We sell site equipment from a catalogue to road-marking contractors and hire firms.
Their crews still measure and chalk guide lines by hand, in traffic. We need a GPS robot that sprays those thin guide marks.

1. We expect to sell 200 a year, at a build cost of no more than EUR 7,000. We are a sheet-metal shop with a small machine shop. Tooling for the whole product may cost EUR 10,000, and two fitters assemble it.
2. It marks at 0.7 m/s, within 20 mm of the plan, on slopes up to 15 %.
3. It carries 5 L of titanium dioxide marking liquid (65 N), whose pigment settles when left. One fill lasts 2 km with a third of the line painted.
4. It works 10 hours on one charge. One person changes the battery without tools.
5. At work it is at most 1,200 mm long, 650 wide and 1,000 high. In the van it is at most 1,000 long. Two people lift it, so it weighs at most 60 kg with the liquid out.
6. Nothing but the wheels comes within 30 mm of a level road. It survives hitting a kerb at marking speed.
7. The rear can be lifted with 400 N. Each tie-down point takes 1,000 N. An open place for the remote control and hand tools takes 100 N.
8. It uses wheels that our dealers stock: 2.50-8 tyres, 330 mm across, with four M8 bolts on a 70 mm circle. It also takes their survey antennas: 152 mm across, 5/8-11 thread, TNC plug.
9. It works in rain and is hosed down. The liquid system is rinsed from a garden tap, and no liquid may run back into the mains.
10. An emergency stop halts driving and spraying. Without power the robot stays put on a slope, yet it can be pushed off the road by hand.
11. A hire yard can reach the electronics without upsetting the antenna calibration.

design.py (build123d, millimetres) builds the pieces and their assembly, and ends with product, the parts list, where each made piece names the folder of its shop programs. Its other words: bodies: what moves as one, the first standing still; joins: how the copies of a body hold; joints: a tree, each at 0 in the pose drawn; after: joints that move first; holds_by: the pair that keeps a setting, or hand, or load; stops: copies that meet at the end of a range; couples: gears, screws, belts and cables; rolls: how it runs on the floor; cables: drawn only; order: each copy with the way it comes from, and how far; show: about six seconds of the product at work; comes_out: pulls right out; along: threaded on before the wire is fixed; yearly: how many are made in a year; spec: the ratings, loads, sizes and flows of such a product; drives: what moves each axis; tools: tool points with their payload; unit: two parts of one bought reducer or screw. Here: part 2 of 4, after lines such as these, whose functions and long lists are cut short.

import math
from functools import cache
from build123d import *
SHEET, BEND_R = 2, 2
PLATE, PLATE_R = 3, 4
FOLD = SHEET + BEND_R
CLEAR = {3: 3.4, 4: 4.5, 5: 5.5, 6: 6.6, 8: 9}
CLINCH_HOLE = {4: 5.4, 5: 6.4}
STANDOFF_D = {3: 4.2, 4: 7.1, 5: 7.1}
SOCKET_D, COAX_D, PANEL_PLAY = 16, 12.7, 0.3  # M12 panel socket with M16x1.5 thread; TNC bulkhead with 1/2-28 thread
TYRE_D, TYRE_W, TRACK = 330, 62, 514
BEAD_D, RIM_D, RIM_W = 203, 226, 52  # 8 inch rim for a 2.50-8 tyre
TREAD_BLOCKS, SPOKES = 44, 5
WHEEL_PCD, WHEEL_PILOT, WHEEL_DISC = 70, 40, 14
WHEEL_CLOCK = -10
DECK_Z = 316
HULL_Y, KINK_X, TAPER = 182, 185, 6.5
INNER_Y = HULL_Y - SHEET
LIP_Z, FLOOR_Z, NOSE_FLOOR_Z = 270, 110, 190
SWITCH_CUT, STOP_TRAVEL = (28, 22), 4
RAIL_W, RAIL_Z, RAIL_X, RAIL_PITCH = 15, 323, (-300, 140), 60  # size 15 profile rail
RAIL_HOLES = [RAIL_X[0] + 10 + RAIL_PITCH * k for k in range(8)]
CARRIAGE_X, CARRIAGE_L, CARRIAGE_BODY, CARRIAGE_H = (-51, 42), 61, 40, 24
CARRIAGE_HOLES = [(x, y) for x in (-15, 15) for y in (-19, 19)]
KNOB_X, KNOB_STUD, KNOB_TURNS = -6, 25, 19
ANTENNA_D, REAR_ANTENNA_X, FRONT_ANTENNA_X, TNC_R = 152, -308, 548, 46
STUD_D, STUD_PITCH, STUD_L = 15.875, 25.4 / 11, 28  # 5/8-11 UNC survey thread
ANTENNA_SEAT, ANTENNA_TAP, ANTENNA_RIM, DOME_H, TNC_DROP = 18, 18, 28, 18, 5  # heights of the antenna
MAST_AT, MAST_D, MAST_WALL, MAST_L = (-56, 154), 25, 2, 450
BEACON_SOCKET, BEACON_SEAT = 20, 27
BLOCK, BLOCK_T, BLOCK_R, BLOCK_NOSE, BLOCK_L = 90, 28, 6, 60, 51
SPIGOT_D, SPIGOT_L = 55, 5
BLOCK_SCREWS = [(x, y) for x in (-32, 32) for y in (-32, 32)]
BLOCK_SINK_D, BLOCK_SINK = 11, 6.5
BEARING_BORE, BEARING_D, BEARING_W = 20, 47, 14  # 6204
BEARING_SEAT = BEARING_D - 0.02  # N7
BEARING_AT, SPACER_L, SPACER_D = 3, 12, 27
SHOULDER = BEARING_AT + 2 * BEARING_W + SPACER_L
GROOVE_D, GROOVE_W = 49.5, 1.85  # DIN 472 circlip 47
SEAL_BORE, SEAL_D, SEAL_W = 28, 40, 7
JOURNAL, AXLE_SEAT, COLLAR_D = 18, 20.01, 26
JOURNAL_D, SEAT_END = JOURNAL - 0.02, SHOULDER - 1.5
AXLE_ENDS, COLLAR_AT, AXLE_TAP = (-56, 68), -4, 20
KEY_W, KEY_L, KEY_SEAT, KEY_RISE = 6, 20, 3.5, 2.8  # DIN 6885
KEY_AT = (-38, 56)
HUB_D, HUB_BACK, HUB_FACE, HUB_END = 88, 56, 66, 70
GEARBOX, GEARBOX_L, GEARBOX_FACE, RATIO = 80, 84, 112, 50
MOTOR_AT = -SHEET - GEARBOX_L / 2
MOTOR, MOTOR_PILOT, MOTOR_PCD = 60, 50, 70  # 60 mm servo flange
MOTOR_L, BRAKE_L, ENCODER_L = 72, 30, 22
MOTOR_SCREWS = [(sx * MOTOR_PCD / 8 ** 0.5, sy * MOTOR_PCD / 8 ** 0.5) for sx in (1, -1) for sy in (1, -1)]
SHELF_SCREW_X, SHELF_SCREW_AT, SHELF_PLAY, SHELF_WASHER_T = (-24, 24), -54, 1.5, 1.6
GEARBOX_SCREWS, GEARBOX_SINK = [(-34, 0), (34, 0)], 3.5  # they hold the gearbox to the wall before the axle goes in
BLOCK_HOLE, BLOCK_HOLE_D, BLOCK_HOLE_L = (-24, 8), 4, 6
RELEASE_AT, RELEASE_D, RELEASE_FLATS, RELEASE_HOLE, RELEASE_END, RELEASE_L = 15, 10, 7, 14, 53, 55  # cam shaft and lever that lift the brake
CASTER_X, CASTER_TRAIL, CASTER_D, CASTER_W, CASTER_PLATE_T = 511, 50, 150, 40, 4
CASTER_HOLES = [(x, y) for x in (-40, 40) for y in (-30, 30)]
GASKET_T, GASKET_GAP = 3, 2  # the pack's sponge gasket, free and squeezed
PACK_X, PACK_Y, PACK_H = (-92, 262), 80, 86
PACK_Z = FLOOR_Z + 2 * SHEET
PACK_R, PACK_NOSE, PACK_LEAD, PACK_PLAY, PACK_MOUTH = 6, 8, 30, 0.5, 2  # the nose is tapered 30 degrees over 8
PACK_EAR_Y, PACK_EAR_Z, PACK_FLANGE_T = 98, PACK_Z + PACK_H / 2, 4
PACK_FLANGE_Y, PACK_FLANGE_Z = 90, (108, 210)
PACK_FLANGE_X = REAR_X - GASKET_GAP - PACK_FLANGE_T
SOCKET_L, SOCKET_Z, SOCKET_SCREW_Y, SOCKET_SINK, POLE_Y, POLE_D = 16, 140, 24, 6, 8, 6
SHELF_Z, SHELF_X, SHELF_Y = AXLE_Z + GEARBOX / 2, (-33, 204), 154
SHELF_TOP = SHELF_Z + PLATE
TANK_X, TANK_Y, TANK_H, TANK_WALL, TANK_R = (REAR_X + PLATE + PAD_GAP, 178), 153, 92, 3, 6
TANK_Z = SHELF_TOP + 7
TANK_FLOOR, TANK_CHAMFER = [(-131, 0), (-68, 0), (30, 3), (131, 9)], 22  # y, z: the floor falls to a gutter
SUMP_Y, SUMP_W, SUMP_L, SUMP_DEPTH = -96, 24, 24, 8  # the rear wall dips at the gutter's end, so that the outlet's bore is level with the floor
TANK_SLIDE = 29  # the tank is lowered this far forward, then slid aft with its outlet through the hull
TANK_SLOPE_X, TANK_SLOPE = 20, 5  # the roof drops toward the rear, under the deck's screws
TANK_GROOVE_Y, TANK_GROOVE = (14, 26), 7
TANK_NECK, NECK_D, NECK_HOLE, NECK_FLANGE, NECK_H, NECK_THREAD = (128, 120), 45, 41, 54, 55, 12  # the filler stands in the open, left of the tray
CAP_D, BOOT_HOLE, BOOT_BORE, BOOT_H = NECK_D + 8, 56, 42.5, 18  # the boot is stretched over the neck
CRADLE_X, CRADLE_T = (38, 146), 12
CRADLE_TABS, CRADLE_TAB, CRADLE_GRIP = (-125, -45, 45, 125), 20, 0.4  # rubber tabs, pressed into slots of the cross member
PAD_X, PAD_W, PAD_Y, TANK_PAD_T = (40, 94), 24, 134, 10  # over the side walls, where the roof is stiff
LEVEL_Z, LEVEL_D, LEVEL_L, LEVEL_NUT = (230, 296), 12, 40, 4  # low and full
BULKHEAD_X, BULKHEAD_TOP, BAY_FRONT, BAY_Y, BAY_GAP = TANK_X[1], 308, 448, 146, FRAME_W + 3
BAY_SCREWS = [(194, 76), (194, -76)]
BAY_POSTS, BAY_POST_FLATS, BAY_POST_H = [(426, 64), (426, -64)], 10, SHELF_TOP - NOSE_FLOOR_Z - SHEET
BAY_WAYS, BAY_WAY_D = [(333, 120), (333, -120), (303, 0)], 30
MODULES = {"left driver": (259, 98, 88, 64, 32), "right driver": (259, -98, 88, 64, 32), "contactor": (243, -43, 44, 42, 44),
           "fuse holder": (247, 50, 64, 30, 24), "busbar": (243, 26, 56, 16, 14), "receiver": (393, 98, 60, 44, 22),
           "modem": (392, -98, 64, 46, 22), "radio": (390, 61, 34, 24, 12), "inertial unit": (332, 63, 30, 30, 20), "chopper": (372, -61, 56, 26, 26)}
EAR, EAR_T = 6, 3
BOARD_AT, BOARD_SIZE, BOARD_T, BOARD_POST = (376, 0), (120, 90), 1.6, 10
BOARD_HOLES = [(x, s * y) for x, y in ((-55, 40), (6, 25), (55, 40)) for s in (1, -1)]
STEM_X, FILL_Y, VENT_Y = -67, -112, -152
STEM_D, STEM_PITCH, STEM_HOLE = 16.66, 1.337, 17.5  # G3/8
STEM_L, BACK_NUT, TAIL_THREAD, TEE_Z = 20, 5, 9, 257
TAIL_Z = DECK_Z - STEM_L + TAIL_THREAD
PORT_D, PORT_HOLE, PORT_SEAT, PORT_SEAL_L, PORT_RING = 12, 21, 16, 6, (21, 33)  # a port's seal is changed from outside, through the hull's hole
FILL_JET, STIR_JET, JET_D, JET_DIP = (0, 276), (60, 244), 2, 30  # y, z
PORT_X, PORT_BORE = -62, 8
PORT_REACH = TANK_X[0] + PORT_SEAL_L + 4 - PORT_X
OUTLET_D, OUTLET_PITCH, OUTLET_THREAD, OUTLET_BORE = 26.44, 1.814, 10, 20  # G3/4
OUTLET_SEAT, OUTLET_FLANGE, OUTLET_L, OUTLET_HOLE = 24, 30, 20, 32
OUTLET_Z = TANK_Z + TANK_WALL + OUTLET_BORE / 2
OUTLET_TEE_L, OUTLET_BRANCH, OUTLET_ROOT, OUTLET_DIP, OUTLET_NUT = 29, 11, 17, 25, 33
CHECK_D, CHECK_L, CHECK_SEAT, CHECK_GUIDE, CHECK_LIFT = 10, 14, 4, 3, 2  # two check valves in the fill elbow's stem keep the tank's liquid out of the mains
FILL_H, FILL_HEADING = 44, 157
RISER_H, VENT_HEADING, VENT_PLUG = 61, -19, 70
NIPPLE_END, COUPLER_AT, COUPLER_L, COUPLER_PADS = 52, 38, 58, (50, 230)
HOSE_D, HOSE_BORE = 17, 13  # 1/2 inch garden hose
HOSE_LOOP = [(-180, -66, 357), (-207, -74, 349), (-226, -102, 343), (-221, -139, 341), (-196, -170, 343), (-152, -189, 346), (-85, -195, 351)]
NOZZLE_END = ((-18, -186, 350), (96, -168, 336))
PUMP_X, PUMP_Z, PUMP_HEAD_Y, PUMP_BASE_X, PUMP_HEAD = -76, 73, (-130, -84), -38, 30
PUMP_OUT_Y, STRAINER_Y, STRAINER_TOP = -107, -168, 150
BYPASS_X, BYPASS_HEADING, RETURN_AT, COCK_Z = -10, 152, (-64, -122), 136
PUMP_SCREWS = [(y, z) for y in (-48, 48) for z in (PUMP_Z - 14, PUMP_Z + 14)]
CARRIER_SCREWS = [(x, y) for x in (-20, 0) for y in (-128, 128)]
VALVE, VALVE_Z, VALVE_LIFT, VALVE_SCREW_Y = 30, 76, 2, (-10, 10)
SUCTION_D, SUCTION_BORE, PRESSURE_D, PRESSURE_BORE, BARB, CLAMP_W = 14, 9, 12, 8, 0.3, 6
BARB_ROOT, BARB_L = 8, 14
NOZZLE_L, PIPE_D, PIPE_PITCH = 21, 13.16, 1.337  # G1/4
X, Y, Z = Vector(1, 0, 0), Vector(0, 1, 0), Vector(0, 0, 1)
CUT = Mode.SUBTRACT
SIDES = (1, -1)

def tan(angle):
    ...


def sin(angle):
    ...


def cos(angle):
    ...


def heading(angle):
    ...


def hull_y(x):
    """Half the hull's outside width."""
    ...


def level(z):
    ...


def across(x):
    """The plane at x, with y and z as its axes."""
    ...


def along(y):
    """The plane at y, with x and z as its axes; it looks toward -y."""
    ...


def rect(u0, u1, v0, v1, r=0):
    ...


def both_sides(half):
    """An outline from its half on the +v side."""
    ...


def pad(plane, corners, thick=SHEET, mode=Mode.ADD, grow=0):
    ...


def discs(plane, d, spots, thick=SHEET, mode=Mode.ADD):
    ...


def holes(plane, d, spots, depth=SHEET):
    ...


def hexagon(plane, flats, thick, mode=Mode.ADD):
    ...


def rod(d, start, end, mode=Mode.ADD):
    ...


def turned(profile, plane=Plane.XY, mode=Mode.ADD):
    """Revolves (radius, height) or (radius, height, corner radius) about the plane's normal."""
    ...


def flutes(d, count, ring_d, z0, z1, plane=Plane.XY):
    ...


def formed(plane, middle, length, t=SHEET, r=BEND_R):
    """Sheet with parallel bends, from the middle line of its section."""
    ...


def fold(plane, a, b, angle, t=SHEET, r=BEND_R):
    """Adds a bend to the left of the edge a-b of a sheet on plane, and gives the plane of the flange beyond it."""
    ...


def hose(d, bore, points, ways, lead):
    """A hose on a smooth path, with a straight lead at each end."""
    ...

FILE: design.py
# ---------------------------------------------------------------- drive; z runs outward along the axle
def make_bearing_housing():
    r, s, lead = BEARING_SEAT / 2, SEAL_D / 2, 0.5
    spigot = SPIGOT_D / 2 - 0.02
    with BuildPart() as housing:
        pad(Plane.XY, rect(-BLOCK / 2, BLOCK / 2, -BLOCK / 2, BLOCK / 2, BLOCK_R), BLOCK_T)
        turned([(0, -SPIGOT_L), (spigot - lead, -SPIGOT_L), (spigot, lead - SPIGOT_L), (spigot, 0), (BLOCK_NOSE / 2, 0),
                (BLOCK_NOSE / 2, BLOCK_L - lead), (BLOCK_NOSE / 2 - lead, BLOCK_L), (0, BLOCK_L)])
        turned([(0, -SPIGOT_L), (r + lead, -SPIGOT_L), (r, lead - SPIGOT_L), (r, BEARING_AT - GROOVE_W), (GROOVE_D / 2, BEARING_AT - GROOVE_W), (GROOVE_D / 2, BEARING_AT),
                (r, BEARING_AT), (r, SHOULDER), (s, SHOULDER), (s, BLOCK_L - lead), (s + lead, BLOCK_L), (0, BLOCK_L)], mode=CUT)
        holes(Plane.XY, CLEAR[6], BLOCK_SCREWS, BLOCK_T)
        holes(level(BLOCK_T - BLOCK_SINK), BLOCK_SINK_D, BLOCK_SCREWS, BLOCK_SINK)
        holes(Plane.XY, BLOCK_SINK_D, GEARBOX_SCREWS, GEARBOX_SINK)
        holes(along(BLOCK / 2), BLOCK_HOLE_D, [BLOCK_HOLE], BLOCK_HOLE_L)
    return housing.part


def key_seat(z, mode):
    with BuildSketch(across(JOURNAL / 2 - KEY_SEAT)) as slot:
        with Locations((0, z)):
            SlotOverall(KEY_L, KEY_W, rotation=90)
    extrude(slot.sketch, amount=KEY_W, mode=mode)


def make_axle():
    (a, b), j, s, c = AXLE_ENDS, JOURNAL_D / 2, AXLE_SEAT / 2, COLLAR_D / 2
    with BuildPart() as axle:
        turned([(0, a), (j - 1, a), (j, a + 1), (j, COLLAR_AT), (c, COLLAR_AT), (c, BEARING_AT), (s, BEARING_AT), (s, SEAT_END),
                (j, SEAT_END + 1), (j, b - 0.5), (j - 0.5, b), (0, b)])
        for z in KEY_AT:
            key_seat(z, CUT)
        holes(level(b - AXLE_TAP), 8, [(0, 0)], AXLE_TAP)
        holes(level(b - AXLE_TAP - 4), 6.8, [(0, 0)], 4)
    return axle.part


def make_key():
    with BuildPart() as key:
        key_seat(0, Mode.ADD)
    return key.part


def make_bearing_spacer():
    a, b = BEARING_BORE / 2 + 0.1, SPACER_D / 2
    with BuildPart() as spacer:
        turned([(a, 0), (b, 0), (b, SPACER_L), (a, SPACER_L)])
    return spacer.part


WHEEL_BOLTS = [(WHEEL_PCD / 2 * cos(45 + 90 * k), WHEEL_PCD / 2 * sin(45 + 90 * k)) for k in range(4)]


def make_wheel_hub():
    j, s, r, p, lead = JOURNAL / 2, SEAL_BORE / 2, HUB_D / 2, WHEEL_PILOT / 2 - 0.03, 0.5
    with BuildPart() as hub:
        turned([(j + lead, SHOULDER), (s - 0.8, SHOULDER), (s, SHOULDER + 0.8), (s, HUB_BACK), (r - lead, HUB_BACK), (r, HUB_BACK + lead), (r, HUB_FACE - lead), (r - lead, HUB_FACE),
                (p, HUB_FACE), (p, HUB_END - lead), (p - lead, HUB_END), (j, HUB_END), (j, SHOULDER + lead)])
        pad(level(SHOULDER), rect(0, j + KEY_RISE, -KEY_W / 2, KEY_W / 2), HUB_END - SHOULDER, CUT)
        holes(level(HUB_BACK), 8, WHEEL_BOLTS, HUB_FACE - HUB_BACK)
    return hub.part


def make_hub_washer():
    with BuildPart() as washer:
        discs(Plane.XY, 32, [(0, 0)], PLATE)
        holes(Plane.XY, CLEAR[8], [(0, 0)], PLATE)
    return washer.part


def ring(bore, d, thick):
    with BuildPart() as part:
        discs(Plane.XY, d, [(0, 0)], thick)
        holes(Plane.XY, bore, [(0, 0)], thick)
    return part.part


def make_circlip():
    with BuildPart() as clip:
        discs(Plane.XY, GROOVE_D, [(0, 0)], 1.75)
        holes(Plane.XY, 42, [(0, 0)], 1.75)
        pad(Plane.XY, rect(0, GROOVE_D, -5, 5), 1.75, CUT)
    return clip.part


def make_lip_seal():
    a, b = SEAL_BORE / 2, (SEAL_D + 0.25) / 2  # press allowance of ISO 6194
    with BuildPart() as seal:
        turned([(b, 0), (b, SEAL_W), (a + 0.6, SEAL_W), (a + 0.6, 3.5), (a - 0.2, 2), (a + 0.6, 0.8), (a + 2, 0.8), (a + 2, SEAL_W - 2), (b - 1.5, SEAL_W - 2), (b - 1.5, 0)])
    return seal.part


def make_rim():
    """z = 0 is the wheel's middle plane."""
    face, w, seat, lip = HULL_Y + HUB_FACE - TRACK / 2, RIM_W / 2, BEAD_D / 2, RIM_D / 2
    with BuildPart() as rim:
        turned(both_sides([(seat - 8, 8), (seat, 13), (seat, w - 4), (lip, w - 4), (lip, w, 2), (seat - 1, w, 2), (seat - 5, 15), (seat - 12, 9)]))
        turned([(0, face + 17), (WHEEL_PILOT / 2, face + 17), (WHEEL_PILOT / 2, face), (49, face), (49, face + WHEEL_DISC, 3), (24, face + WHEEL_DISC), (22, face + 21, 4), (0, face + 21)])
        with BuildPart(mode=Mode.PRIVATE) as spoke:
            turned([(44, face + 1), (seat - 3, 12), (seat - 0.5, 15), (seat - 0.5, w - 3), (44, face + WHEEL_DISC - 1)])
            pad(level(-w), both_sides([(36, 19), (74, 9, 30), (seat + 2, 14)]), RIM_W, Mode.INTERSECT)
            pad(level(-w), both_sides([(54, 6, 2), (74, 2.5), (seat - 12, 5, 1.5)]), RIM_W, CUT)
        with PolarLocations(0, SPOKES, start_angle=-WHEEL_CLOCK):
            add(spoke.part)
        holes(level(face), CLEAR[8], WHEEL_BOLTS, WHEEL_DISC)
        between = heading(180 / SPOKES - WHEEL_CLOCK)
        rod(8, between * (seat - 10.5), between * (seat - 33) + Z * 11)  # tyre valve
    return rim.part


def make_tyre():  # block tread
    r, w, seat, lip, bead = TYRE_D / 2, TYRE_W / 2, BEAD_D / 2, RIM_D / 2, RIM_W / 2 - 4
    with BuildPart() as tyre:
        with BuildSketch(Plane.XZ):
            with BuildLine():
                Polyline((lip + 0.5, bead), (seat, bead), (seat, bead - 6), (lip + 2, bead - 6))
                ThreePointArc((lip + 0.5, bead), (r - w, w), (r - 10, w - 6))
                ThreePointArc((r - 10, w - 6), (r, 0), (r - 10, 6 - w))
                ThreePointArc((r - 10, 6 - w), (r - w, -w), (lip + 0.5, -bead))
                Polyline((lip + 0.5, -bead), (seat, -bead), (seat, 6 - bead), (lip + 2, 6 - bead))
                ThreePointArc((lip + 2, 6 - bead), (r - 8, 0), (lip + 2, bead - 6))
            make_face()
            with Locations(*[(r - drop, s * z) for drop, z in ((0.5, 5), (3.5, 15)) for s in (1, -1)]):
                Rectangle(6, 2.2, mode=CUT)
        revolve(axis=Axis.Z)
        with BuildPart(mode=Mode.PRIVATE) as sipes:
            for s in (1, -1):
                pad(along(1.6).rotated((0, 0, 90 * (1 + s) / TREAD_BLOCKS)), [(r + 1, s * 7), (r - 3, s * 7), (r - 7, s * 17), (r - 12, s * (w - 7.5)), (r - 22, s * (w - 1)), (r - 22, s * (w + 2)), (r + 1, s * (w + 2))], 3.2)
        with PolarLocations(0, TREAD_BLOCKS):
            add(sipes.part, mode=CUT)
    return tyre.part


def make_gearbox_case():
    h, back, input_plane = GEARBOX / 2, -SHEET - GEARBOX_L, across(0).shift_origin((0, 0, MOTOR_AT))
    with BuildPart() as case:
        pad(level(back), rect(-h, h, -h, h, 3), GEARBOX_L)
        discs(input_plane, 64, [(0, 0)], GEARBOX_FACE - 24)
        pad(input_plane.offset(GEARBOX_FACE - 24), rect(-MOTOR / 2, MOTOR / 2, -MOTOR / 2, MOTOR / 2, 4), 24)
        turned([(0, back), (15.03, back), (15.03, back + 16), (25, back + 16), (25, back + 26), (15.03, back + 26), (15.03, -SPIGOT_L - 0.5),
                (SPIGOT_D / 2, -SPIGOT_L - 0.5), (SPIGOT_D / 2, -SHEET), (0, -SHEET)], mode=CUT)
        turned([(0, 10), (6.03, 10), (6.03, 56), (12, 56), (12, 68), (6.03, 68), (6.03, 82), (15, 82), (15, GEARBOX_FACE - 3.5),
                (MOTOR_PILOT / 2, GEARBOX_FACE - 3.5), (MOTOR_PILOT / 2, GEARBOX_FACE), (0, GEARBOX_FACE)], input_plane, CUT)
        holes(level(-SHEET - 15), 6, BLOCK_SCREWS, 15)
        holes(level(-SHEET - 12), 5, GEARBOX_SCREWS, 12)
        for y in (h, 12 - h):
            holes(along(y), 6, [(x, SHELF_SCREW_AT) for x in SHELF_SCREW_X], 12)
        holes(input_plane.offset(GEARBOX_FACE - 12), 5, MOTOR_SCREWS, 12)
    return case.part


def make_gearbox_output():
    back, front = -SHEET - GEARBOX_L, -SPIGOT_L - 1
    with BuildPart() as sleeve:
        turned([(JOURNAL / 2, back), (15, back), (15, back + 16.05), (24.5, back + 16.05), (24.5, back + 25.95), (15, back + 25.95), (15, front), (JOURNAL / 2 + 0.5, front), (JOURNAL / 2, front - 0.5)])
        pad(level(back), rect(0, JOURNAL / 2 + KEY_RISE, -KEY_W / 2, KEY_W / 2), GEARBOX_L, CUT)
    return sleeve.part


def make_gearbox_input():  # z along the motor's axis from the flange
    with BuildPart() as pinion:
        turned([(r, z - GEARBOX_FACE) for r, z in ((0, 16), (6, 16), (6, 56.05), (11.5, 56.05), (11.5, 67.95), (6, 67.95), (6, 83), (14, 83), (14, 107), (7.5, 107), (7, 106.5), (7, 86), (0, 86))])
        pad(level(-26), rect(0, 9.3, -2.5, 2.5), 22, CUT)
    return pinion.part


def make_motor_stator():
    h = MOTOR / 2
    with BuildPart() as stator:
        pad(Plane.XY, rect(-h, h, -h, h, 4), 7)
        pad(level(7), both_sides([(-h, 18), (-18, 18, 5), (-18, h), (18, h), (18, 18, 5), (h, 18)]), MOTOR_L - 7)
        discs(level(-3), MOTOR_PILOT - 0.04, [(0, 0)], 3)
        turned([(0, -3), (7.03, -3), (7.03, 10), (16, 10), (16, MOTOR_L - 10), (5.03, MOTOR_L - 10), (5.03, MOTOR_L), (0, MOTOR_L)], mode=CUT)
        holes(Plane.XY, CLEAR[5], MOTOR_SCREWS, 7)
    return stator.part


def make_motor_rotor():
    end = MOTOR_L + BRAKE_L + ENCODER_L - 6
    with BuildPart() as rotor:
        turned([(0, -25), (6.5, -25), (6.99, -24.5), (6.99, 10.05), (15.5, 10.05), (15.5, MOTOR_L - 10.05), (5, MOTOR_L - 10.05), (5, end), (0, end)])
        pad(level(-23), rect(0, 9, -2.5, 2.5), 16)
    return rotor.part


CAM_PLANE = across(0).shift_origin((0, 0, RELEASE_AT))


def cam_profile(play):
    r = RELEASE_D / 2 + play
    return [(0, 14 - play), (r, 14 - play), (r, 18 - play), (r + 2, 18 - play), (r + 2, 22 + play), (r, 22 + play), (r, RELEASE_END), (0, RELEASE_END)]


def make_motor_brake():
    with BuildPart() as brake:
        turned([(24, 0), (28, 0), (28, BRAKE_L, 1), (5.5, BRAKE_L), (5.5, 5.2), (24, 5.2)])
        turned(cam_profile(0.03), CAM_PLANE, CUT)
    return brake.part


def make_brake_cam():  # a quarter turn lifts the brake's armature, and it rests past centre; its lobe is drawn round
    with BuildPart() as cam:
        turned(cam_profile(0), CAM_PLANE)
        for s in SIDES:
            pad(CAM_PLANE.offset(RELEASE_END - PLATE), rect(*sorted((s * RELEASE_FLATS / 2, s * RELEASE_D)), -RELEASE_D, RELEASE_D), PLATE, CUT)
        holes(CAM_PLANE.offset(RELEASE_END - 12), 4, [(0, 0)], 12)
    return cam.part


def make_release_lever():
    with BuildPart() as lever:
        pad(Plane.XY, both_sides([(-10, 10, 8), (10, 10, 20), (RELEASE_L, 7, 6)]), PLATE)
        with BuildSketch() as eye:
            Circle(RELEASE_D / 2 + 0.1)
            Rectangle(2 * RELEASE_D, RELEASE_FLATS + 0.2, mode=Mode.INTERSECT)
        extrude(eye.sketch, amount=PLATE, mode=CUT)
    return lever.part


def make_motor_encoder():
    with BuildPart() as encoder:
        turned([(21, 0), (24, 0), (24, ENCODER_L, 4), (0, ENCODER_L), (0, ENCODER_L - 3), (21, ENCODER_L - 3)])
        pad(level(11), rect(12, 22, -6, 6), 5)
    return encoder.part


def make_caster_plate():  # z = 0 is its top
    with BuildPart() as plate:
        pad(level(-CASTER_PLATE_T), rect(-50, 50, -42.5, 42.5, 8), CASTER_PLATE_T)
        turned([(0, -1), (34, -1), (34, -12, 3), (10, -12), (10, -24), (18, -24), (18, -29), (0, -29)])
        holes(level(-CASTER_PLATE_T), CLEAR[8], CASTER_HOLES, CASTER_PLATE_T)
    return plate.part


def make_caster_fork():
    axle, gap = CASTER_D / 2 - NOSE_FLOOR_Z, CASTER_W / 2 + 3
    with BuildPart() as fork:
        turned([(10.05, -12.05), (35, -12.05), (35, -23.95), (10.05, -23.95)])
        for y in (gap + PLATE, -gap):
            pad(along(y), [(24, -20), (-24, -20), (-CASTER_TRAIL - 20, axle - 14, 12), (-CASTER_TRAIL + 16, axle - 14, 12)], PLATE)
        rod(12, (-CASTER_TRAIL, -gap, axle), (-CASTER_TRAIL, gap, axle))
        for y in (gap + PLATE + 7, -gap - PLATE):
            hexagon(along(y).shift_origin((-CASTER_TRAIL, y, axle)), 18, 7)
    return fork.part


def make_caster_wheel():
    r, w = CASTER_D / 2, CASTER_W / 2
    with BuildPart() as wheel:
        turned(both_sides([(6.03, w + 2.8), (18, w + 2.8), (20, 6, 3), (50, 6, 3), (53, w), (r, w, 10)]))
    return wheel.part


# ---------------------------------------------------------------- inside the hull
SHELF_SCREWS = [(x, s * (HULL_Y + SHELF_SCREW_AT)) for x in SHELF_SCREW_X for s in SIDES]

def make_cross_member():  # carries the tank; its slots leave each gearbox where its wall holds it
    y, m = SHELF_Y - PLATE / 2, PLATE / 2
    with BuildPart() as member:
        formed(across(SHELF_X[0]), [(-y, 20), (-y, m), (y, m), (y, 20)], SHELF_X[1] - SHELF_X[0], PLATE, PLATE_R)
        with BuildSketch() as slots:
            with Locations(*SHELF_SCREWS):
                SlotCenterToCenter(2 * SHELF_PLAY, CLEAR[6], rotation=90)
        extrude(slots.sketch, amount=PLATE, mode=CUT)
        for s in SIDES:
            pad(Plane.XY, rect(CRADLE_X[0] + 18, CRADLE_X[1] - 18, *sorted((s * 10, s * 115)), 15), PLATE, CUT)
        pad(Plane.XY, rect(TANK_X[0], TANK_X[0] + SUMP_L + TANK_SLIDE + 5, SUMP_Y - SUMP_W / 2 - 6, SUMP_Y + SUMP_W / 2 + 6, 6), PLATE, CUT)
        with BuildSketch() as mortises:
            with Locations(*[(x, y) for x in CRADLE_X for y in CRADLE_TABS]):
                Rectangle(CRADLE_T - CRADLE_GRIP, CRADLE_TAB - CRADLE_GRIP)
        extrude(mortises.sketch, amount=PLATE, mode=CUT)
        holes(Plane.XY, CLINCH_HOLE[5], BAY_SCREWS, PLATE)
    return member.part


def ears(name):
    x, y, long = MODULES[name][:3]
    return [(x + s * (long / 2 + EAR), y) for s in (1, -1)]


MODULE_SCREWS = [spot for name in MODULES for spot in ears(name)]
BOARD_POSTS = [(BOARD_AT[0] + x, BOARD_AT[1] + y) for x, y in BOARD_HOLES]


def make_electronics_plate():  # its rear edge rises as the bulkhead against the tank
    fold_t = PLATE + PLATE_R
    x0, rise = BULKHEAD_X + fold_t, BULKHEAD_TOP - SHELF_TOP - fold_t
    waist = KINK_X + (INNER_Y - BAY_GAP - BAY_Y) / tan(TAPER)
    with BuildPart() as plate:
        pad(Plane.XY, both_sides([(x0, BAY_Y), (waist, BAY_Y), (BAY_FRONT, hull_y(BAY_FRONT) - SHEET - BAY_GAP, 8)]), PLATE)
        pad(fold(Plane.XY, (x0, -BAY_Y), (x0, BAY_Y), 90, PLATE, PLATE_R), [(0, 0), (2 * BAY_Y, 0), (2 * BAY_Y, rise, 8), (0, rise, 8)], PLATE)
        holes(across(BULKHEAD_X), LEVEL_D + PANEL_PLAY, [(0, z - SHELF_TOP) for z in LEVEL_Z], PLATE)
        holes(Plane.XY, CLEAR[5], BAY_SCREWS, PLATE)
        holes(Plane.XY, CLEAR[6], BAY_POSTS, PLATE)  # wide, for the scatter of the welded hull
        holes(Plane.XY, BAY_WAY_D, BAY_WAYS, PLATE)
        holes(Plane.XY, STANDOFF_D[3], BOARD_POSTS, PLATE)
        holes(Plane.XY, CLINCH_HOLE[4], MODULE_SCREWS, PLATE)
    return plate.part


def make_level_sensor():  # it feels the liquid through the tank's wall
    with BuildPart() as sensor:
        turned([(0, 0), (LEVEL_D / 2, 0), (LEVEL_D / 2, LEVEL_L - 6), (4, LEVEL_L - 6), (3, LEVEL_L), (0, LEVEL_L)])
    return sensor.part


def tank_underside(rise):
    """The tank's floor from right to left, with both chamfers up to rise."""
    (y0, z0), (y1, z1) = TANK_FLOOR[0], TANK_FLOOR[-1]
    return [(y0 - rise, z0 + rise), *TANK_FLOOR, (y1 + rise, z1 + rise)]


def cradle_edge():
    top, y, foot = tank_underside(TANK_CHAMFER - 8), SHELF_Y - PLATE, SHELF_TOP - TANK_Z
    half, tip = CRADLE_TAB / 2, foot - PLATE
    tenons = [p for u in reversed(CRADLE_TABS) for p in ((u + half, foot, 0), (u + half, tip, 1), (u - half, tip, 1), (u - half, foot, 0))]
    return [*[(*p, 0) for p in top], (y, top[-1][1], 0), (y, foot, PLATE_R + 1), *tenons, (-y, foot, PLATE_R + 1), (-y, top[0][1], 0)]


def make_tank_cradle():  # x runs across the robot, y up from the line of the tank's gutter
    with BuildPart() as cradle:
        pad(Plane.XY, cradle_edge(), CRADLE_T)
    return cradle.part


PAD_EDGE = rect(*PAD_X, -PAD_W / 2, PAD_W / 2, 4)


def make_tank_pad():  # under the deck, it presses the tank into its cradles
    with BuildPart() as strip:
        pad(Plane.XY, PAD_EDGE, TANK_PAD_T)
    return strip.part


def make_spray_carrier():  # pump on its rear leg, spray valve in the slots of its front leg
    x0, x1, top, wing = PUMP_BASE_X + FOLD, VALVE / 2 - BEND_R, FLOOR_Z - SHEET, CARRIER_SCREWS[-1][1] + 10
    with BuildPart() as carrier:
        pad(Plane.XY, both_sides([(x0, 62), (x0 + 4, 62), (x0 + 4, wing, 6), (x1 - 2, wing, 6), (x1 - 2, 22), (x1, 22)]))
        pad(fold(Plane.XY, (x0, -62), (x0, 62), -90), [(0, 0), (124, 0), (124, 55, 6), (0, 55, 6)])
        pad(fold(Plane.XY, (x1, 22), (x1, -22), -90), [(0, 0), (44, 0), (44, 50, 6), (0, 50, 6)])
        holes(Plane.XY, CLEAR[5], CARRIER_SCREWS)
        holes(across(PUMP_BASE_X), CLEAR[5], [(y, z - top) for y, z in PUMP_SCREWS])
        for y in VALVE_SCREW_Y:
            pad(across(VALVE / 2), rect(y - 2.25, y + 2.25, VALVE_Z - top - 2.2, VALVE_Z - top + 12, 2), mode=CUT)  # drawn at the lowest setting
    return carrier.part


def make_controller_board():
    w, h = BOARD_SIZE[0] / 2, BOARD_SIZE[1] / 2
    with BuildPart() as board:
        pad(Plane.XY, rect(-w, w, -h, h), BOARD_T)
        holes(Plane.XY, 3.2, BOARD_HOLES, BOARD_T)
    return board.part


def module(name):
    """A bought module with two mounting ears and a terminal strip on top."""
    long, wide, high = MODULES[name][2:]
    with BuildPart() as case:
        pad(Plane.XY, rect(-long / 2 - 2 * EAR, long / 2 + 2 * EAR, -min(wide, 24) / 2, min(wide, 24) / 2, 3), EAR_T)
        pad(Plane.XY, rect(-long / 2, long / 2, -wide / 2, wide / 2, 2), high - 6)
        pad(Plane.XY, rect(3 - long / 2, long / 2 - 3, -6, 6, 1), high)
        if wide > 60:
            for y in (-26, -19, -12, 12, 19, 26):
                pad(level(high - 14), rect(-long / 2, long / 2, y - 2, y + 2), 8, CUT)
        holes(Plane.XY, CLEAR[4], [(s * (long / 2 + EAR), 0) for s in (1, -1)], EAR_T)
    return case.part


PACK_EDGE = rect(-PACK_Y, PACK_Y, 0, PACK_H, PACK_R)
PACK_RIM = rect(-PACK_FLANGE_Y, PACK_FLANGE_Y, PACK_FLANGE_Z[0] - PACK_Z, PACK_FLANGE_Z[1] - PACK_Z, 8)


def make_battery_gasket():
    with BuildPart() as gasket:
        pad(Plane.XY, PACK_RIM, GASKET_T)
        pad(Plane.XY, PACK_EDGE, GASKET_T, CUT)
    return gasket.part


def make_battery():
    """z = 0 is its underside. Its flange shuts the hull's mouth; two bosses stop the gasket's squeeze."""
    flange, screws = across(PACK_FLANGE_X), [(s * PACK_EAR_Y, PACK_H / 2) for s in SIDES]
    with BuildPart() as pack:
        pad(across(PACK_X[0]), PACK_EDGE, PACK_X[1] - PACK_NOSE - PACK_X[0])
        fillet(pack.edges().group_by(Axis.X)[0], 4)
        extrude(pack.faces().sort_by(Axis.X)[-1], amount=PACK_NOSE, taper=PACK_LEAD)
        pad(flange, PACK_RIM, PACK_FLANGE_T)
        pad(flange, rect(-PACK_EAR_Y - 10, PACK_EAR_Y + 10, PACK_H / 2 - 14, PACK_H / 2 + 14, 6), PACK_FLANGE_T)
        discs(flange, 12, screws, PACK_FLANGE_T + GASKET_GAP)
        holes(flange, CLEAR[5], screws, PACK_FLANGE_T + GASKET_GAP)
        holes(across(PACK_X[1] - 12), POLE_D, [(s * POLE_Y, SOCKET_Z - PACK_Z) for s in (1, -1)], 12)
        # Ribbed carrying handle on two lugs
        root, tip, bar, grip = PACK_X[0] - 14, PACK_X[0] - 58, 15, level(48)
        pad(grip, both_sides([(root, PACK_Y), (tip, PACK_Y, 34)]), 16)
        pad(grip, both_sides([(root, PACK_Y - bar), (tip + bar, PACK_Y - bar, 19)]), 16, CUT)
        for s in SIDES:
            pad(level(44), [(PACK_X[0] + 6, s * 14), (root - 2, s * 20, 3), (root - 2, s * PACK_Y), (PACK_X[0] + 6, s * PACK_Y)], 24)
        with BuildLine(mode=Mode.PRIVATE) as middle:
            y = PACK_Y - bar / 2
            FilletPolyline((root - 4, y), (tip + bar / 2, y), (tip + bar / 2, -y), (root - 4, -y), radius=26)
        for k in range(16):
            spot = (k + 0.5) / 16
            pad(Plane(middle.wire() @ spot + Z * 53, x_dir=middle.wire() % spot, z_dir=Z), rect(-4.6, 4.6, -4.5, 4.5), 11, CUT)
    return pack.part


def make_battery_socket():
    poles, screws = ([(s * y, 0) for s in SIDES] for y in (POLE_Y, SOCKET_SCREW_Y))
    with BuildPart() as socket:
        pad(Plane.YZ, rect(-32, 32, -12, 12, 3), SOCKET_L)
        holes(Plane.YZ, POLE_D, poles, SOCKET_L)
        holes(across(6), POLE_D + 3, poles, 3)
        holes(Plane.YZ, CLEAR[5], screws, SOCKET_L)
        holes(Plane.YZ, 9.5, screws, SOCKET_SINK)
    return socket.part


def make_socket_pin():
    r = POLE_D / 2
    with BuildPart() as pin:
        turned([(0, -10), (r - 1, -10), (r, -9), (r, 6), (r + 1.5, 6), (r + 1.5, 9), (r, 9), (r, SOCKET_L + 5), (0, SOCKET_L + 5)], Plane.YZ)
    return pin.part


# ---------------------------------------------------------------- fluid
TANK_PORTS = [FILL_JET, STIR_JET]


def tank_body():
    """The tank's outside; z = 0 is the line of its gutter. A groove stiffens the front wall and takes the level sensors."""
    (x0, x1), (narrow, wide), deep, half = TANK_X, TANK_GROOVE_Y, SUMP_DEPTH, SUMP_W / 2
    with BuildPart() as body:
        pad(across(x0), [(SUMP_Y - half - deep, 0), (SUMP_Y - half, -deep), (SUMP_Y + half, -deep), (SUMP_Y + half + deep, 0)], SUMP_L + deep)
        pad(along(0), [(x0 + SUMP_L, -deep), (x0 + SUMP_L + deep, -deep), (x0 + SUMP_L + deep, 0)], TANK_Y, CUT)
        pad(across(x0), [*tank_underside(TANK_CHAMFER), (TANK_Y, TANK_H), (-TANK_Y, TANK_H)], x1 - x0)
        pad(along(TANK_Y), [(x0, TANK_H - TANK_SLOPE), (TANK_SLOPE_X, TANK_H), (x0, TANK_H)], 2 * TANK_Y, CUT)
        pad(Plane.XY, both_sides([(x1 - TANK_GROOVE, narrow), (x1, wide)]), TANK_H, CUT)
        fillet(body.edges(), TANK_R)
    return body.part


def make_tank():
    body = tank_body()
    with BuildPart() as tank:
        add(body)
        offset(amount=-TANK_WALL)
        room = tank.part
        add(body)
        add(room, mode=CUT)
        holes(across(TANK_X[0]), PORT_SEAT, [(y, z - TANK_Z) for y, z in TANK_PORTS], TANK_WALL)
        holes(across(TANK_X[0]), OUTLET_SEAT, [(SUMP_Y, OUTLET_Z - TANK_Z)], TANK_WALL)
        holes(level(TANK_H - TANK_WALL), NECK_HOLE, [TANK_NECK], TANK_WALL)
    return tank.part


def make_tank_neck():  # z = 0 is the tank's top
    a, b, r = NECK_HOLE / 2 - 2, NECK_HOLE / 2, NECK_D / 2
    with BuildPart() as neck:
        turned([(a, -TANK_WALL), (b, -TANK_WALL), (b, 0), (NECK_FLANGE / 2, 0), (NECK_FLANGE / 2, 2), (r, 2), (r, NECK_H), (a, NECK_H)])
    return neck.part


def make_neck_boot():  # it grips the neck from the side, wherever the tank's roof stands; z = 0 is the middle of the deck
    r, h, grip = BOOT_HOLE / 2, SHEET / 2, BOOT_BORE / 2
    with BuildPart() as boot:
        turned([(r - 3, -h - 1.5), (r + 2, -h - 1.5, 1), (r + 2, -h), (r, -h), (r, h), (r + 2.5, h), (r + 2.5, h + 2, 1), (r - 1.5, h + 2),
                (grip + 3.2, BOOT_H - 8), (grip + 3.2, BOOT_H), (grip, BOOT_H), (grip, BOOT_H - 8), (r - 3.5, h + 2)])
    return boot.part


def make_port_seal():  # a top-hat grommet, squeezed by a fifth between port and stem
    a, b = PORT_D / 2 - 0.3, PORT_SEAT / 2 + 0.2
    with BuildPart() as seal:
        turned([(a, -1.5), (b + 1.3, -1.5), (b + 1.3, 0), (b, 0), (b, PORT_SEAL_L), (a, PORT_SEAL_L)], Plane.YZ)
    return seal.part


def make_tank_cap():  # always open through its dome, as breather and overflow
    r = NECK_D / 2
    with BuildPart() as cap:
        turned([(r, -NECK_THREAD), (CAP_D / 2, -NECK_THREAD), (CAP_D / 2, 3, 1.5), (13, 3), (13, 13, 2), (0, 13), (0, 11), (10, 11), (10, 0), (r, 0)])
        flutes(4, 12, CAP_D + 2, -NECK_THREAD, 3)
        for way in (X, Y):
            rod(6, Z * 7 - way * 14, Z * 7 + way * 14, CUT)
    return cap.part


def make_tank_elbow():  # its jet sweeps the tank's floor, and passes 4 L/min at most from a 3 bar tap
    """Its stem catches behind a port seal, clear of the hull; its barb points to -y."""
    r, reach, tip = PORT_D / 2, PORT_REACH, (0, -BARB_ROOT - BARB_L, 0)
    with BuildPart() as elbow:
        pad(level(-BARB_ROOT), rect(-BARB_ROOT, BARB_ROOT, -BARB_ROOT, BARB_ROOT, 3), 2 * BARB_ROOT)
        turned([(0, 0), (r, 0), (r, reach - 4), (r + 0.4, reach - 4), (r - 0.6, reach), (0, reach)], Plane.YZ)
        rod(PRESSURE_BORE + BARB, (0, 0, 0), tip)
        rod(PRESSURE_BORE - 2.5, (0, 0, 0), tip, CUT)
        rod(PORT_BORE, (-4, 0, 0), (reach - 2, 0, 0), CUT)
        jet = Vector(reach - 4, 0, 2)
        rod(JET_D, jet, jet + Vector(cos(JET_DIP), 0, -sin(JET_DIP)) * 7, CUT)
    return elbow.part


def make_outlet_nipple():  # z runs aft from the tank's wall
    a, b, c, r = OUTLET_BORE / 2, OUTLET_SEAT / 2, OUTLET_FLANGE / 2, OUTLET_D / 2
    with BuildPart() as nipple:
        turned([(a, -TANK_WALL), (b, -TANK_WALL), (b, 0), (c, 0), (c, 2), (r, 2), (r, OUTLET_L - 1), (r - 1, OUTLET_L), (a, OUTLET_L)])
    return nipple.part


def make_outlet_tee():  # z runs aft from the nipple's end, x along the barb that feeds the pump
    a, r, grip, branch = OUTLET_BORE / 2, OUTLET_D / 2, OUTLET_NUT / 2, Z * OUTLET_BRANCH
    with BuildPart() as tee:
        turned([(r, -OUTLET_THREAD), (grip, -OUTLET_THREAD), (grip, 3, 1.5), (r, 3), (r, OUTLET_TEE_L), (a, OUTLET_TEE_L), (a, 0), (r, 0)])
        flutes(3, 12, OUTLET_NUT + 1, -OUTLET_THREAD, 3)
        rod(SUCTION_BORE + 3, branch + X * (a + 0.5), branch + X * OUTLET_ROOT)
        rod(SUCTION_BORE + BARB, branch + X * OUTLET_ROOT, branch + X * (OUTLET_ROOT + BARB_L))
        rod(SUCTION_BORE - 2.5, branch, branch + X * (OUTLET_ROOT + BARB_L), CUT)
    return tee.part


def make_drain_cap():  # off, it lets the tank run empty, and a brush or a garden hose goes straight into the gutter
    r, grip, skirt = OUTLET_D / 2, OUTLET_NUT / 2, OUTLET_THREAD - 1
    with BuildPart() as cap:
        turned([(r, -skirt), (grip, -skirt), (grip, 3, 1.5), (0, 3), (0, 0), (r, 0)])
        flutes(3, 12, OUTLET_NUT + 1, -skirt, 3)
    return cap.part


def make_check_valve():  # water runs toward -z; its spring and seals aren't drawn
    r, guide = CHECK_D / 2 + 0.02, level(-CHECK_L)
    with BuildPart() as body:
        turned([(2.5, 0), (r - 0.5, 0), (r, -0.5), (r, -CHECK_L), (r - 0.8, -CHECK_L), (r - 0.8, -CHECK_SEAT), (2.5, -CHECK_SEAT)])
        pad(guide, rect(0.6 - r, r - 0.6, -0.6, 0.6), CHECK_GUIDE)
        discs(guide, 3.4, [(0, 0)], CHECK_GUIDE)
        holes(guide, 2.06, [(0, 0)], CHECK_GUIDE)
    return body.part


def make_check_poppet():
    stop, tip = CHECK_GUIDE + CHECK_LIFT - CHECK_L, CHECK_LIFT - CHECK_L
    with BuildPart() as poppet:
        turned([(0, -CHECK_SEAT), (3, -CHECK_SEAT), (3, -CHECK_SEAT - 1.2), (1.6, -CHECK_SEAT - 2), (1.6, stop), (1, stop), (1, tip), (0, tip)])
    return poppet.part


def swivel_tail(side_z, through):
    """A hose tail whose swivel nut seats on the stem of a deck fitting: a barb toward +y, and one downward if through; z = 0 is its top."""
    drop, tip = side_z - TAIL_Z, BARB_ROOT + BARB_L
    with BuildPart() as tail:
        turned([(0, 0), (12, 0), (12, -14, 2), (BARB_ROOT, -14), (BARB_ROOT, drop - BARB_ROOT), (0, drop - BARB_ROOT)])
        flutes(3, 10, 25, -14, 0)
        pad(level(drop - 6), rect(-6, 6, 0, BARB_ROOT), 12)
        for way in (Y, -Z) if through else (Y,):
            rod(PRESSURE_BORE + BARB, Z * drop, Z * drop + way * tip)
        for way in (Y, -Z) if through else (Y,):
            rod(PRESSURE_BORE - 2.5, Z * drop, Z * drop + way * tip, CUT)
        rod(PORT_BORE, (0, 0, 0), (0, 0, drop - 4), CUT)
        holes(level(-TAIL_THREAD), STEM_D, [(0, 0)], TAIL_THREAD)
    return tail.part


def make_fill_elbow():
    """White elbow with a mesh under its cap; x along its side port. It drops into the deck, and a back nut holds it at its heading."""
    side = Plane((0, 0, FILL_H), x_dir=Y, z_dir=X)
    with BuildPart() as elbow:
        turned([(0, -STEM_L), (STEM_D / 2, -STEM_L), (STEM_D / 2, 0), (15, 0), (15, 22), (18, 26), (18, 64), (19, 65), (19, 84, 5), (0, 84)])
        hexagon(Plane.XY, 30, 8)
        discs(side, 28, [(0, 0)], 22)
        rod(PORT_BORE, (0, 0, -STEM_L), (0, 0, FILL_H), CUT)
        holes(level(-STEM_L), CHECK_D, [(0, 0)], 2 * CHECK_L)
        rod(26, (0, 0, 30), (0, 0, 78), CUT)
        holes(side.offset(11), STEM_D, [(0, 0)], 11)
    return elbow.part


def make_tap_nipple():
    with BuildPart() as nipple:
        turned([(4.5, 13), (STEM_D / 2, 13), (STEM_D / 2, 22), (15, 22), (15, COUPLER_AT - 1, 2), (8, COUPLER_AT - 1), (8, NIPPLE_END - 1), (7, NIPPLE_END), (4.5, NIPPLE_END)])
        flutes(4, 12, 32, 23, COUPLER_AT - 1)
    return nipple.part


def coupler(long, seat):
    """Body of a garden quick coupler, from its mouth to its hose nut."""
    with BuildPart() as body:
        turned([(8, 0), (14, 0), (14, long - 26), (15, long - 26), (15, long - 22), (18, long - 21), (18, long - 6, 4), (13, long), (HOSE_D / 2, long), (HOSE_D / 2, long - 14),
                (4.5, long - 14), (4.5, seat), (8, seat)])
        flutes(7, 8, 40, long - 20, long)
    return body.part


def make_coupler_sleeve():
    with BuildPart() as sleeve:
        turned([(14, 0), (17.5, 0, 1.5), (17.5, 6), (16, 7), (16, 24), (17.5, 25), (17.5, 30, 1.5), (14, 30)])
    return sleeve.part


def make_coupler_pad():
    """A ribbed thumb pad on the sleeve of the stop coupler."""
    with BuildPart() as thumb:
        turned([(16, 8), *[p for z in (9, 13, 17, 21) for p in ((16.6, z - 1), (17.4, z - 0.5), (17.4, z + 1.5), (16.6, z + 2))], (16, 23)])
        pad(across(0), rect(-11, 11, 8, 23, 7), 20, Mode.INTERSECT)
    return thumb.part


def make_coupler_grip():
    with BuildPart() as grip:
        turned([(16, 7), (17.2, 7, 0.5), (17.2, 24, 0.5), (16, 24)])
    return grip.part


FILL_WAY = heading(FILL_HEADING)
FILL_PORT = Vector(STEM_X, FILL_Y, DECK_Z + FILL_H)
END_WAY = (Vector(NOZZLE_END[1]) - Vector(NOZZLE_END[0])).normalized()
END_L = round(math.dist(*NOZZLE_END))


def make_fill_hose():
    with BuildPart() as loop:
        hose(HOSE_D, HOSE_BORE, [FILL_PORT + FILL_WAY * (COUPLER_AT + COUPLER_L + 1), *HOSE_LOOP, Vector(NOZZLE_END[1]) - END_WAY * (END_L + 1)], (FILL_WAY, END_WAY), 15)
    return loop.part


HOSE_AT = BARB_ROOT + BARB_L + 1  # where a hose leaves its barb
SUCTION_WAY = Vector(0, -cos(OUTLET_DIP), -sin(OUTLET_DIP))
SUCTION_ROOT = Vector(TANK_X[0] - OUTLET_L - OUTLET_BRANCH, SUMP_Y, OUTLET_Z) + SUCTION_WAY * OUTLET_ROOT


def make_suction_hose():
    with BuildPart() as tube:
        hose(SUCTION_D, SUCTION_BORE, [SUCTION_ROOT + SUCTION_WAY * (BARB_L + 1), (-77, -155, 196), (PUMP_X, STRAINER_Y, STRAINER_TOP + 15)], (SUCTION_WAY, -Z), 15)
    return tube.part


def make_return_hose():  # from the pump's bypass up to the tee
    with BuildPart() as tube:
        hose(PRESSURE_D, PRESSURE_BORE, [(*RETURN_AT, PUMP_Z + PUMP_HEAD + 15), (-61, -128, 160), (-60, -145, 202), (STEM_X, VENT_Y, TEE_Z - HOSE_AT)], (Z, Z), 15)
    return tube.part


def make_stir_hose():  # from the tee to the stirring jet
    with BuildPart() as tube:
        hose(PRESSURE_D, PRESSURE_BORE, [(STEM_X, VENT_Y + HOSE_AT, TEE_Z), (STEM_X, SUMP_Y + 10, TEE_Z), (PORT_X, STIR_JET[0] - HOSE_AT, STIR_JET[1])], (Y, Y), 15)
    return tube.part


def make_rinse_hose():  # from the fill elbow to the upper jet
    with BuildPart() as tube:
        hose(PRESSURE_D, PRESSURE_BORE, [(STEM_X, FILL_Y + HOSE_AT, FILL_JET[1]), (PORT_X, FILL_JET[0] - HOSE_AT, FILL_JET[1])], (Y, Y), 15)
    return tube.part


def make_pressure_hose():
    with BuildPart() as tube:
        hose(PRESSURE_D, PRESSURE_BORE, [(PUMP_X + 45, PUMP_OUT_Y, PUMP_Z), (-9, PUMP_OUT_Y + 9, PUMP_Z), (0, -VALVE / 2 - 15, VALVE_Z)], (X, Y), 15)
    return tube.part


def make_vent_riser():
    """x along its outlet. It stands on the pump's return line: its valve bleeds the pump, or pumps the tank out."""
    side = Plane((0, 0, RISER_H), x_dir=Y, z_dir=X)
    with BuildPart() as riser:
        turned([(0, -STEM_L - PLATE), (STEM_D / 2, -STEM_L - PLATE), (STEM_D / 2, 0), (11, 0), (11, RISER_H - 20), (15, RISER_H - 17), (15, RISER_H + 15, 6), (0, RISER_H + 15)])
        hexagon(Plane.XY, 30, 16)
        discs(side, 26, [(0, 0)], 20)
        discs(side, STEM_D, [(0, 0)], 30)
        rod(9, (0, 0, -STEM_L - PLATE), (0, 0, RISER_H + 5), CUT)
        holes(side, 8, [(0, 0)], 30)
    return riser.part


def make_vent_valve():
    """x along its bore, from the riser's axis."""
    with BuildPart() as valve:
        turned([(0, 20), (14.5, 20), (14.5, 44, 3), (11, 46), (10, 58), (8, 60), (8, 88), (6, 90), (6, 98), (0, 98)], Plane.YZ)
        flutes(4, 10, 31, 20, 42, Plane.YZ)
        discs(level(-11), 20, [(VENT_PLUG, 0)], 22)
        holes(across(20), STEM_D, [(0, 0)], 12)
        holes(across(20), 6, [(0, 0)], 78)
        holes(level(-8), 12.06, [(VENT_PLUG, 0)], 19)
        holes(level(6), 15, [(VENT_PLUG, 0)], 2.1)
    return valve.part


def make_vent_lever():
    with BuildPart() as lever:
        turned([(0, -7.95), (6, -7.95), (6, 6.05), (7.3, 6.05), (7.3, 8.05), (6, 8.05), (6, 11.2), (0, 11.2)])
        pad(level(11.2).rotated((0, 0, -25)), both_sides([(-9, 8, 6), (6, 7), (24, 3.5, 3)]), 7)
        holes(across(-7), 6, [(0, 0)], 14)
    return lever.part


def make_pump_motor():
    """Origin on the pump's axis; z along the robot's y."""
    base = PUMP_BASE_X - PUMP_X
    with BuildPart() as motor:
        turned([(0, PUMP_HEAD_Y[1]), (29, PUMP_HEAD_Y[1]), (29, 74, 6), (0, 74)])
        pad(across(24), rect(-22, 22, -58, 58, 5), base - 24)
        holes(across(base - 11), 5, [(PUMP_Z - z, y) for y, z in PUMP_SCREWS], 11)
    return motor.part


def make_pump_head():  # the relief valve between outlet and return barb isn't drawn
    (y0, y1), h = PUMP_HEAD_Y, PUMP_HEAD
    x, y = RETURN_AT[0] - PUMP_X, RETURN_AT[1]
    with BuildPart() as head:
        pad(level(y0), rect(-h, h, -h, h, 12), y1 - y0)
        for corner in [(u, v) for u in (-21, 21) for v in (-21, 21)]:
            discs(level(y0 - 2.5), 8, [corner], 2.5)
            hexagon(level(y0 - 2.5).shift_origin((*corner, y0 - 2.5)), 3, 2, CUT)
        rod(PRESSURE_BORE + BARB, (0, 0, PUMP_OUT_Y), (h + BARB_L, 0, PUMP_OUT_Y))
        rod(PRESSURE_BORE + BARB, (x, 0, y), (x, -h - BARB_L, y))
        holes(along(8 - h), 6.06, [(BYPASS_X, PUMP_OUT_Y)], 8)
        holes(along(8.05 - h), 8.2, [(BYPASS_X, PUMP_OUT_Y)], 2.1)
        holes(level(y0), PIPE_D, [(0, 0)], 11)
        rod(8, (0, 0, y0), (0, 0, PUMP_OUT_Y + 3), CUT)
        rod(5, (0, 0, PUMP_OUT_Y), (h + BARB_L, 0, PUMP_OUT_Y), CUT)
        rod(5, (x, -10, y), (x, -h - BARB_L, y), CUT)
    return head.part


def make_bypass_lever():
    with BuildPart() as lever:
        turned([(0, -8), (4, -8), (4, -6), (3, -6), (3, 0.05), (6, 0.05), (6, 4), (3, 4), (2.5, 6), (0, 6)])
        pad(level(0.5), both_sides([(-7, 5, 4), (18, 3.5), (44, 7, 6)]), 3.5)
    return lever.part


COCK = across(0).shift_origin((0, 0, COCK_Z - PUMP_Z))


def make_strainer():
    """z up from the pump's axis; its thread points to +y."""
    top, reach = STRAINER_TOP - PUMP_Z, PUMP_HEAD_Y[0] - STRAINER_Y
    with BuildPart() as strainer:
        turned([(0, -20), (16, -20, 6), (16, -12), (18, -12), (18, top, 8), (0, top)])
        rod(SUCTION_BORE + BARB, (0, 0, top), (0, 0, top + BARB_L))
        rod(20, (0, 0, 0), (0, reach, 0))
        rod(PIPE_D, (0, 0, 0), (0, reach + 9, 0))
        rod(26, (0, 0, -13), (0, 0, top - 24), CUT)
        rod(6.5, (0, 0, 0), (0, 0, top + BARB_L), CUT)
        rod(8, (0, 0, 0), (0, reach + 9, 0), CUT)
        rod(PIPE_D, (0, 0, -20), (0, 0, -13), CUT)
        holes(COCK.offset(-18), 12.06, [(0, 0)], 26)
        holes(COCK.offset(-12.05), 15, [(0, 0)], 2.1)
    return strainer.part


def make_strainer_cock():  # shut, it lets the strainer be opened under a full tank
    with BuildPart() as cock:
        turned([(0, 7.95), (6, 7.95), (6, -10), (7.3, -10), (7.3, -12), (6, -12), (6, -19), (0, -19)], COCK)
        pad(COCK.offset(-25), rect(-2.5, 2.5, -12, 12, 2), 6)
        rod(6.5, COCK.origin - Z * 7, COCK.origin + Z * 7, CUT)
    return cock.part


def make_drain_plug():  # out, it lets the strainer's bowl be flushed
    with BuildPart() as plug:
        turned([(0, 6), (PIPE_D / 2, 6), (PIPE_D / 2, 0), (9, 0), (9, -6, 1), (0, -6)])
        flutes(3, 10, 19, -6, 0)
    return plug.part


def make_spray_valve():
    h = VALVE / 2
    with BuildPart() as valve:
        pad(level(-h), rect(-h, h, -h, h, 2), VALVE)
        rod(28, (0, h, 0), (0, h + 36, 0))
        rod(PRESSURE_BORE + BARB, (0, -h, 0), (0, -h - 14, 0))
        rod(4, (0, -h - 14, 0), (0, 0, 0), CUT)
        rod(10, (0, -4, 0), (0, 5, 0), CUT)
        rod(7.06, (0, 0, 0), (0, 32 + VALVE_LIFT, 0), CUT)
        rod(4, (0, 0, 0), (0, 0, -h), CUT)
        holes(level(-h), PIPE_D, [(0, 0)], 8.5)
        holes(across(h - 9), 4, [(y, 0) for y in VALVE_SCREW_Y], 9)
    return valve.part


def make_valve_plunger():
    with BuildPart() as plunger:
        rod(7, (0, -4, 0), (0, 32, 0))
    return plunger.part


def make_nozzle():
    with BuildPart() as nozzle:
        turned([(0, 7), (PIPE_D / 2, 7), (PIPE_D / 2, 0), (6, 0), (6, 5 - NOZZLE_L), (2.5, -NOZZLE_L), (0, -NOZZLE_L)])
        hexagon(level(-7), 17, 7)
        rod(5, (0, 0, 7), (0, 0, 4 - NOZZLE_L), CUT)
        rod(0.5, (0, 0, 0), (0, 0, -NOZZLE_L), CUT)
    return nozzle.part


# ---------------------------------------------------------------- bought outside parts
def rail_section(play=0):
    w = RAIL_W / 2 + play
    return [(v, u) for u, v in both_sides([(-play, w), (4, w), (6, w - 2), (9, w - 2), (11, w), (RAIL_W - 1.5 + play, w), (RAIL_W + play, w - 1.5)])]


def make_rail():
    with BuildPart() as rail:
        pad(across(RAIL_X[0]), rail_section(), RAIL_X[1] - RAIL_X[0])
        holes(Plane.XY, CLEAR[4], [(x, 0) for x in RAIL_HOLES], RAIL_W)
        holes(level(RAIL_W - 5.3), 7.5, [(x, 0) for x in RAIL_HOLES], 5.3)
    return rail.part


def make_carriage():
    with BuildPart() as carriage:
        pad(across(-CARRIAGE_BODY / 2), [(v, u) for u, v in both_sides([(4.3, 17), (15, 17), (15, 23.5), (CARRIAGE_H, 23.5)])], CARRIAGE_BODY)
        pad(across(-CARRIAGE_BODY / 2), rail_section(0.03), CARRIAGE_BODY, CUT)
        holes(level(CARRIAGE_H - 10), 5, CARRIAGE_HOLES, 10)
    return carriage.part


def make_carriage_end():
    with BuildPart() as end:
        pad(across(CARRIAGE_BODY / 2), rect(-16.5, 16.5, 4.5, CARRIAGE_H - 0.7, 2), (CARRIAGE_L - CARRIAGE_BODY) / 2)
        pad(across(CARRIAGE_BODY / 2), rail_section(0.1), CARRIAGE_L, CUT)
    return end.part


def make_star_knob():
    """z = 0 is the tip of its stud."""
    with BuildPart() as knob:
        turned([(0, KNOB_STUD + 9), (17, KNOB_STUD + 9, 2), (17, KNOB_STUD + 20, 3), (0, KNOB_STUD + 20)])
        flutes(15.5, 6, 38, KNOB_STUD, KNOB_STUD + 20)
        turned([(0, 0), (3.3, 0), (4, 0.7), (4, KNOB_STUD), (7.5, KNOB_STUD), (8.5, KNOB_STUD + 10), (0, KNOB_STUD + 10)])
    return knob.part


def make_antenna_base():
    r = ANTENNA_D / 2
    with BuildPart() as base:
        turned([(STUD_D / 2, 0), (21, 0, 1), (22, 4, 2), (r - 4, ANTENNA_RIM - 8, 4), (r, ANTENNA_RIM - 4), (r, ANTENNA_RIM), (0, ANTENNA_RIM), (0, ANTENNA_TAP), (STUD_D / 2, ANTENNA_TAP)])
        discs(level(-TNC_DROP), 13, [(TNC_R, 0)], 24)  # TNC socket with its plug
    return base.part


def make_antenna_dome():
    r = ANTENNA_D / 2
    with BuildPart() as dome:
        with BuildSketch(Plane.XZ):
            with BuildLine():
                Polyline((0, ANTENNA_RIM + DOME_H), (0, ANTENNA_RIM), (r, ANTENNA_RIM))
                EllipticalCenterArc((0, ANTENNA_RIM), r, DOME_H, start_angle=0, arc_size=90)
            make_face()
        revolve(axis=Axis.Z)
    return dome.part

def make_beacon_base():
    pin = along(BEACON_SEAT).shift_origin((0, BEACON_SEAT, BEACON_SOCKET / 2))
    with BuildPart() as base:
        turned([(MAST_D / 2 + 0.05, 0), (31, 0, 5), (32, 28), (30, 28), (30, 32), (30.6, 32), (30, 35), (28, 35), (28, 28), (0, 28), (0, 25), (9, 25), (9, BEACON_SOCKET),
                (MAST_D / 2 + 0.05, BEACON_SOCKET)])
        hexagon(level(26.5), 26, 2, CUT)
        holes(pin, CLEAR[5], [(0, 0)], BEACON_SEAT)
        holes(pin.offset(BEACON_SEAT), 5, [(0, 0)], MAST_D)
        holes(pin.offset(-5), 10.5, [(0, 0)], 5)
    return base.part


def make_beacon_lens():
    with BuildPart() as lens:
        turned([(30, 28), (35.5, 28, 1.5), (35.5, 36), (36.5, 37), (36.5, 40), (34, 44), (34, 88), (30, 88), (30, 84), (30.6, 84), (30, 81), (30, 35), (30.6, 32), (30, 32)])
        flutes(2, 24, 69.4, 46, 88)
        for k in range(3):
            pad(level(39).rotated((0, 0, 120 * k + 10)), rect(32, 36, -4, 4, 1), 6)
    return lens.part


def make_beacon_lamp():
    with BuildPart() as lamp:
        hexagon(level(26.5), 26, 78.5)
    return lamp.part


def make_beacon_cap():
    with BuildPart() as cap:
        turned([(0, 105), (28, 105), (28, 81), (30, 81), (30.6, 84), (30, 84), (30, 88), (35, 88), (35, 108, 3), (0, 108)])
    return cap.part


def aerial(stand_off, lean, long, wide, thick):
    """A hinged aerial on an SMA plug; z outward from the socket's shoulder, lean from +x toward +y."""
    with BuildPart() as part:
        turned([(3.175, 0), (5, 0), (5, 9), (4.2, 10), (4.2, stand_off + thick / 2), (0, stand_off + thick / 2), (0, 7), (3.175, 7)])
        blade = level(stand_off - thick / 2).rotated((0, 0, lean))
        pad(blade, both_sides([(-6, 5.5, 4), (26, 5.5), (40, wide / 2), (long, wide / 2 - 1, 3)]), thick)
        fillet(part.faces().sort_by(Axis.Z)[-1].edges(), 2)
    return part.part


def make_sma_socket():
    with BuildPart() as socket:
        hexagon(level(-SHEET - 3), 9, 3)
        discs(level(-SHEET - 10), 4, [(0, 0)], 8)
        discs(level(-SHEET), 6.35, [(0, 0)], SHEET + 8)
    return socket.part


def panel_part(d, profile, deep):
    """A panel-mounted part: its head above z = 0, a thread of diameter d through the panel, its terminals below."""
    with BuildPart() as part:
        turned([(0, -deep), (d / 2 - 1.5, -deep), (d / 2 - 1.5, -12), (d / 2, -12), (d / 2, 0), *profile])
    return part.part


def make_stop_body():
    return panel_part(22, [(14.5, 0), (14.5, 5, 1.5), (9, 5), (9, 9), (4.05, 9), (4.05, 0), (6, 0), (6, -2 - STOP_TRAVEL), (0, -2 - STOP_TRAVEL)], 42)


def make_stop_mushroom():
    with BuildPart() as head:
        turned([(0, -2), (5.5, -2), (5.5, 0), (4, 0), (4, 14), (9.4, 14), (9.4, 9.5), (13, 9.5), (15, 26, 3), (0, 28)])
    return head.part
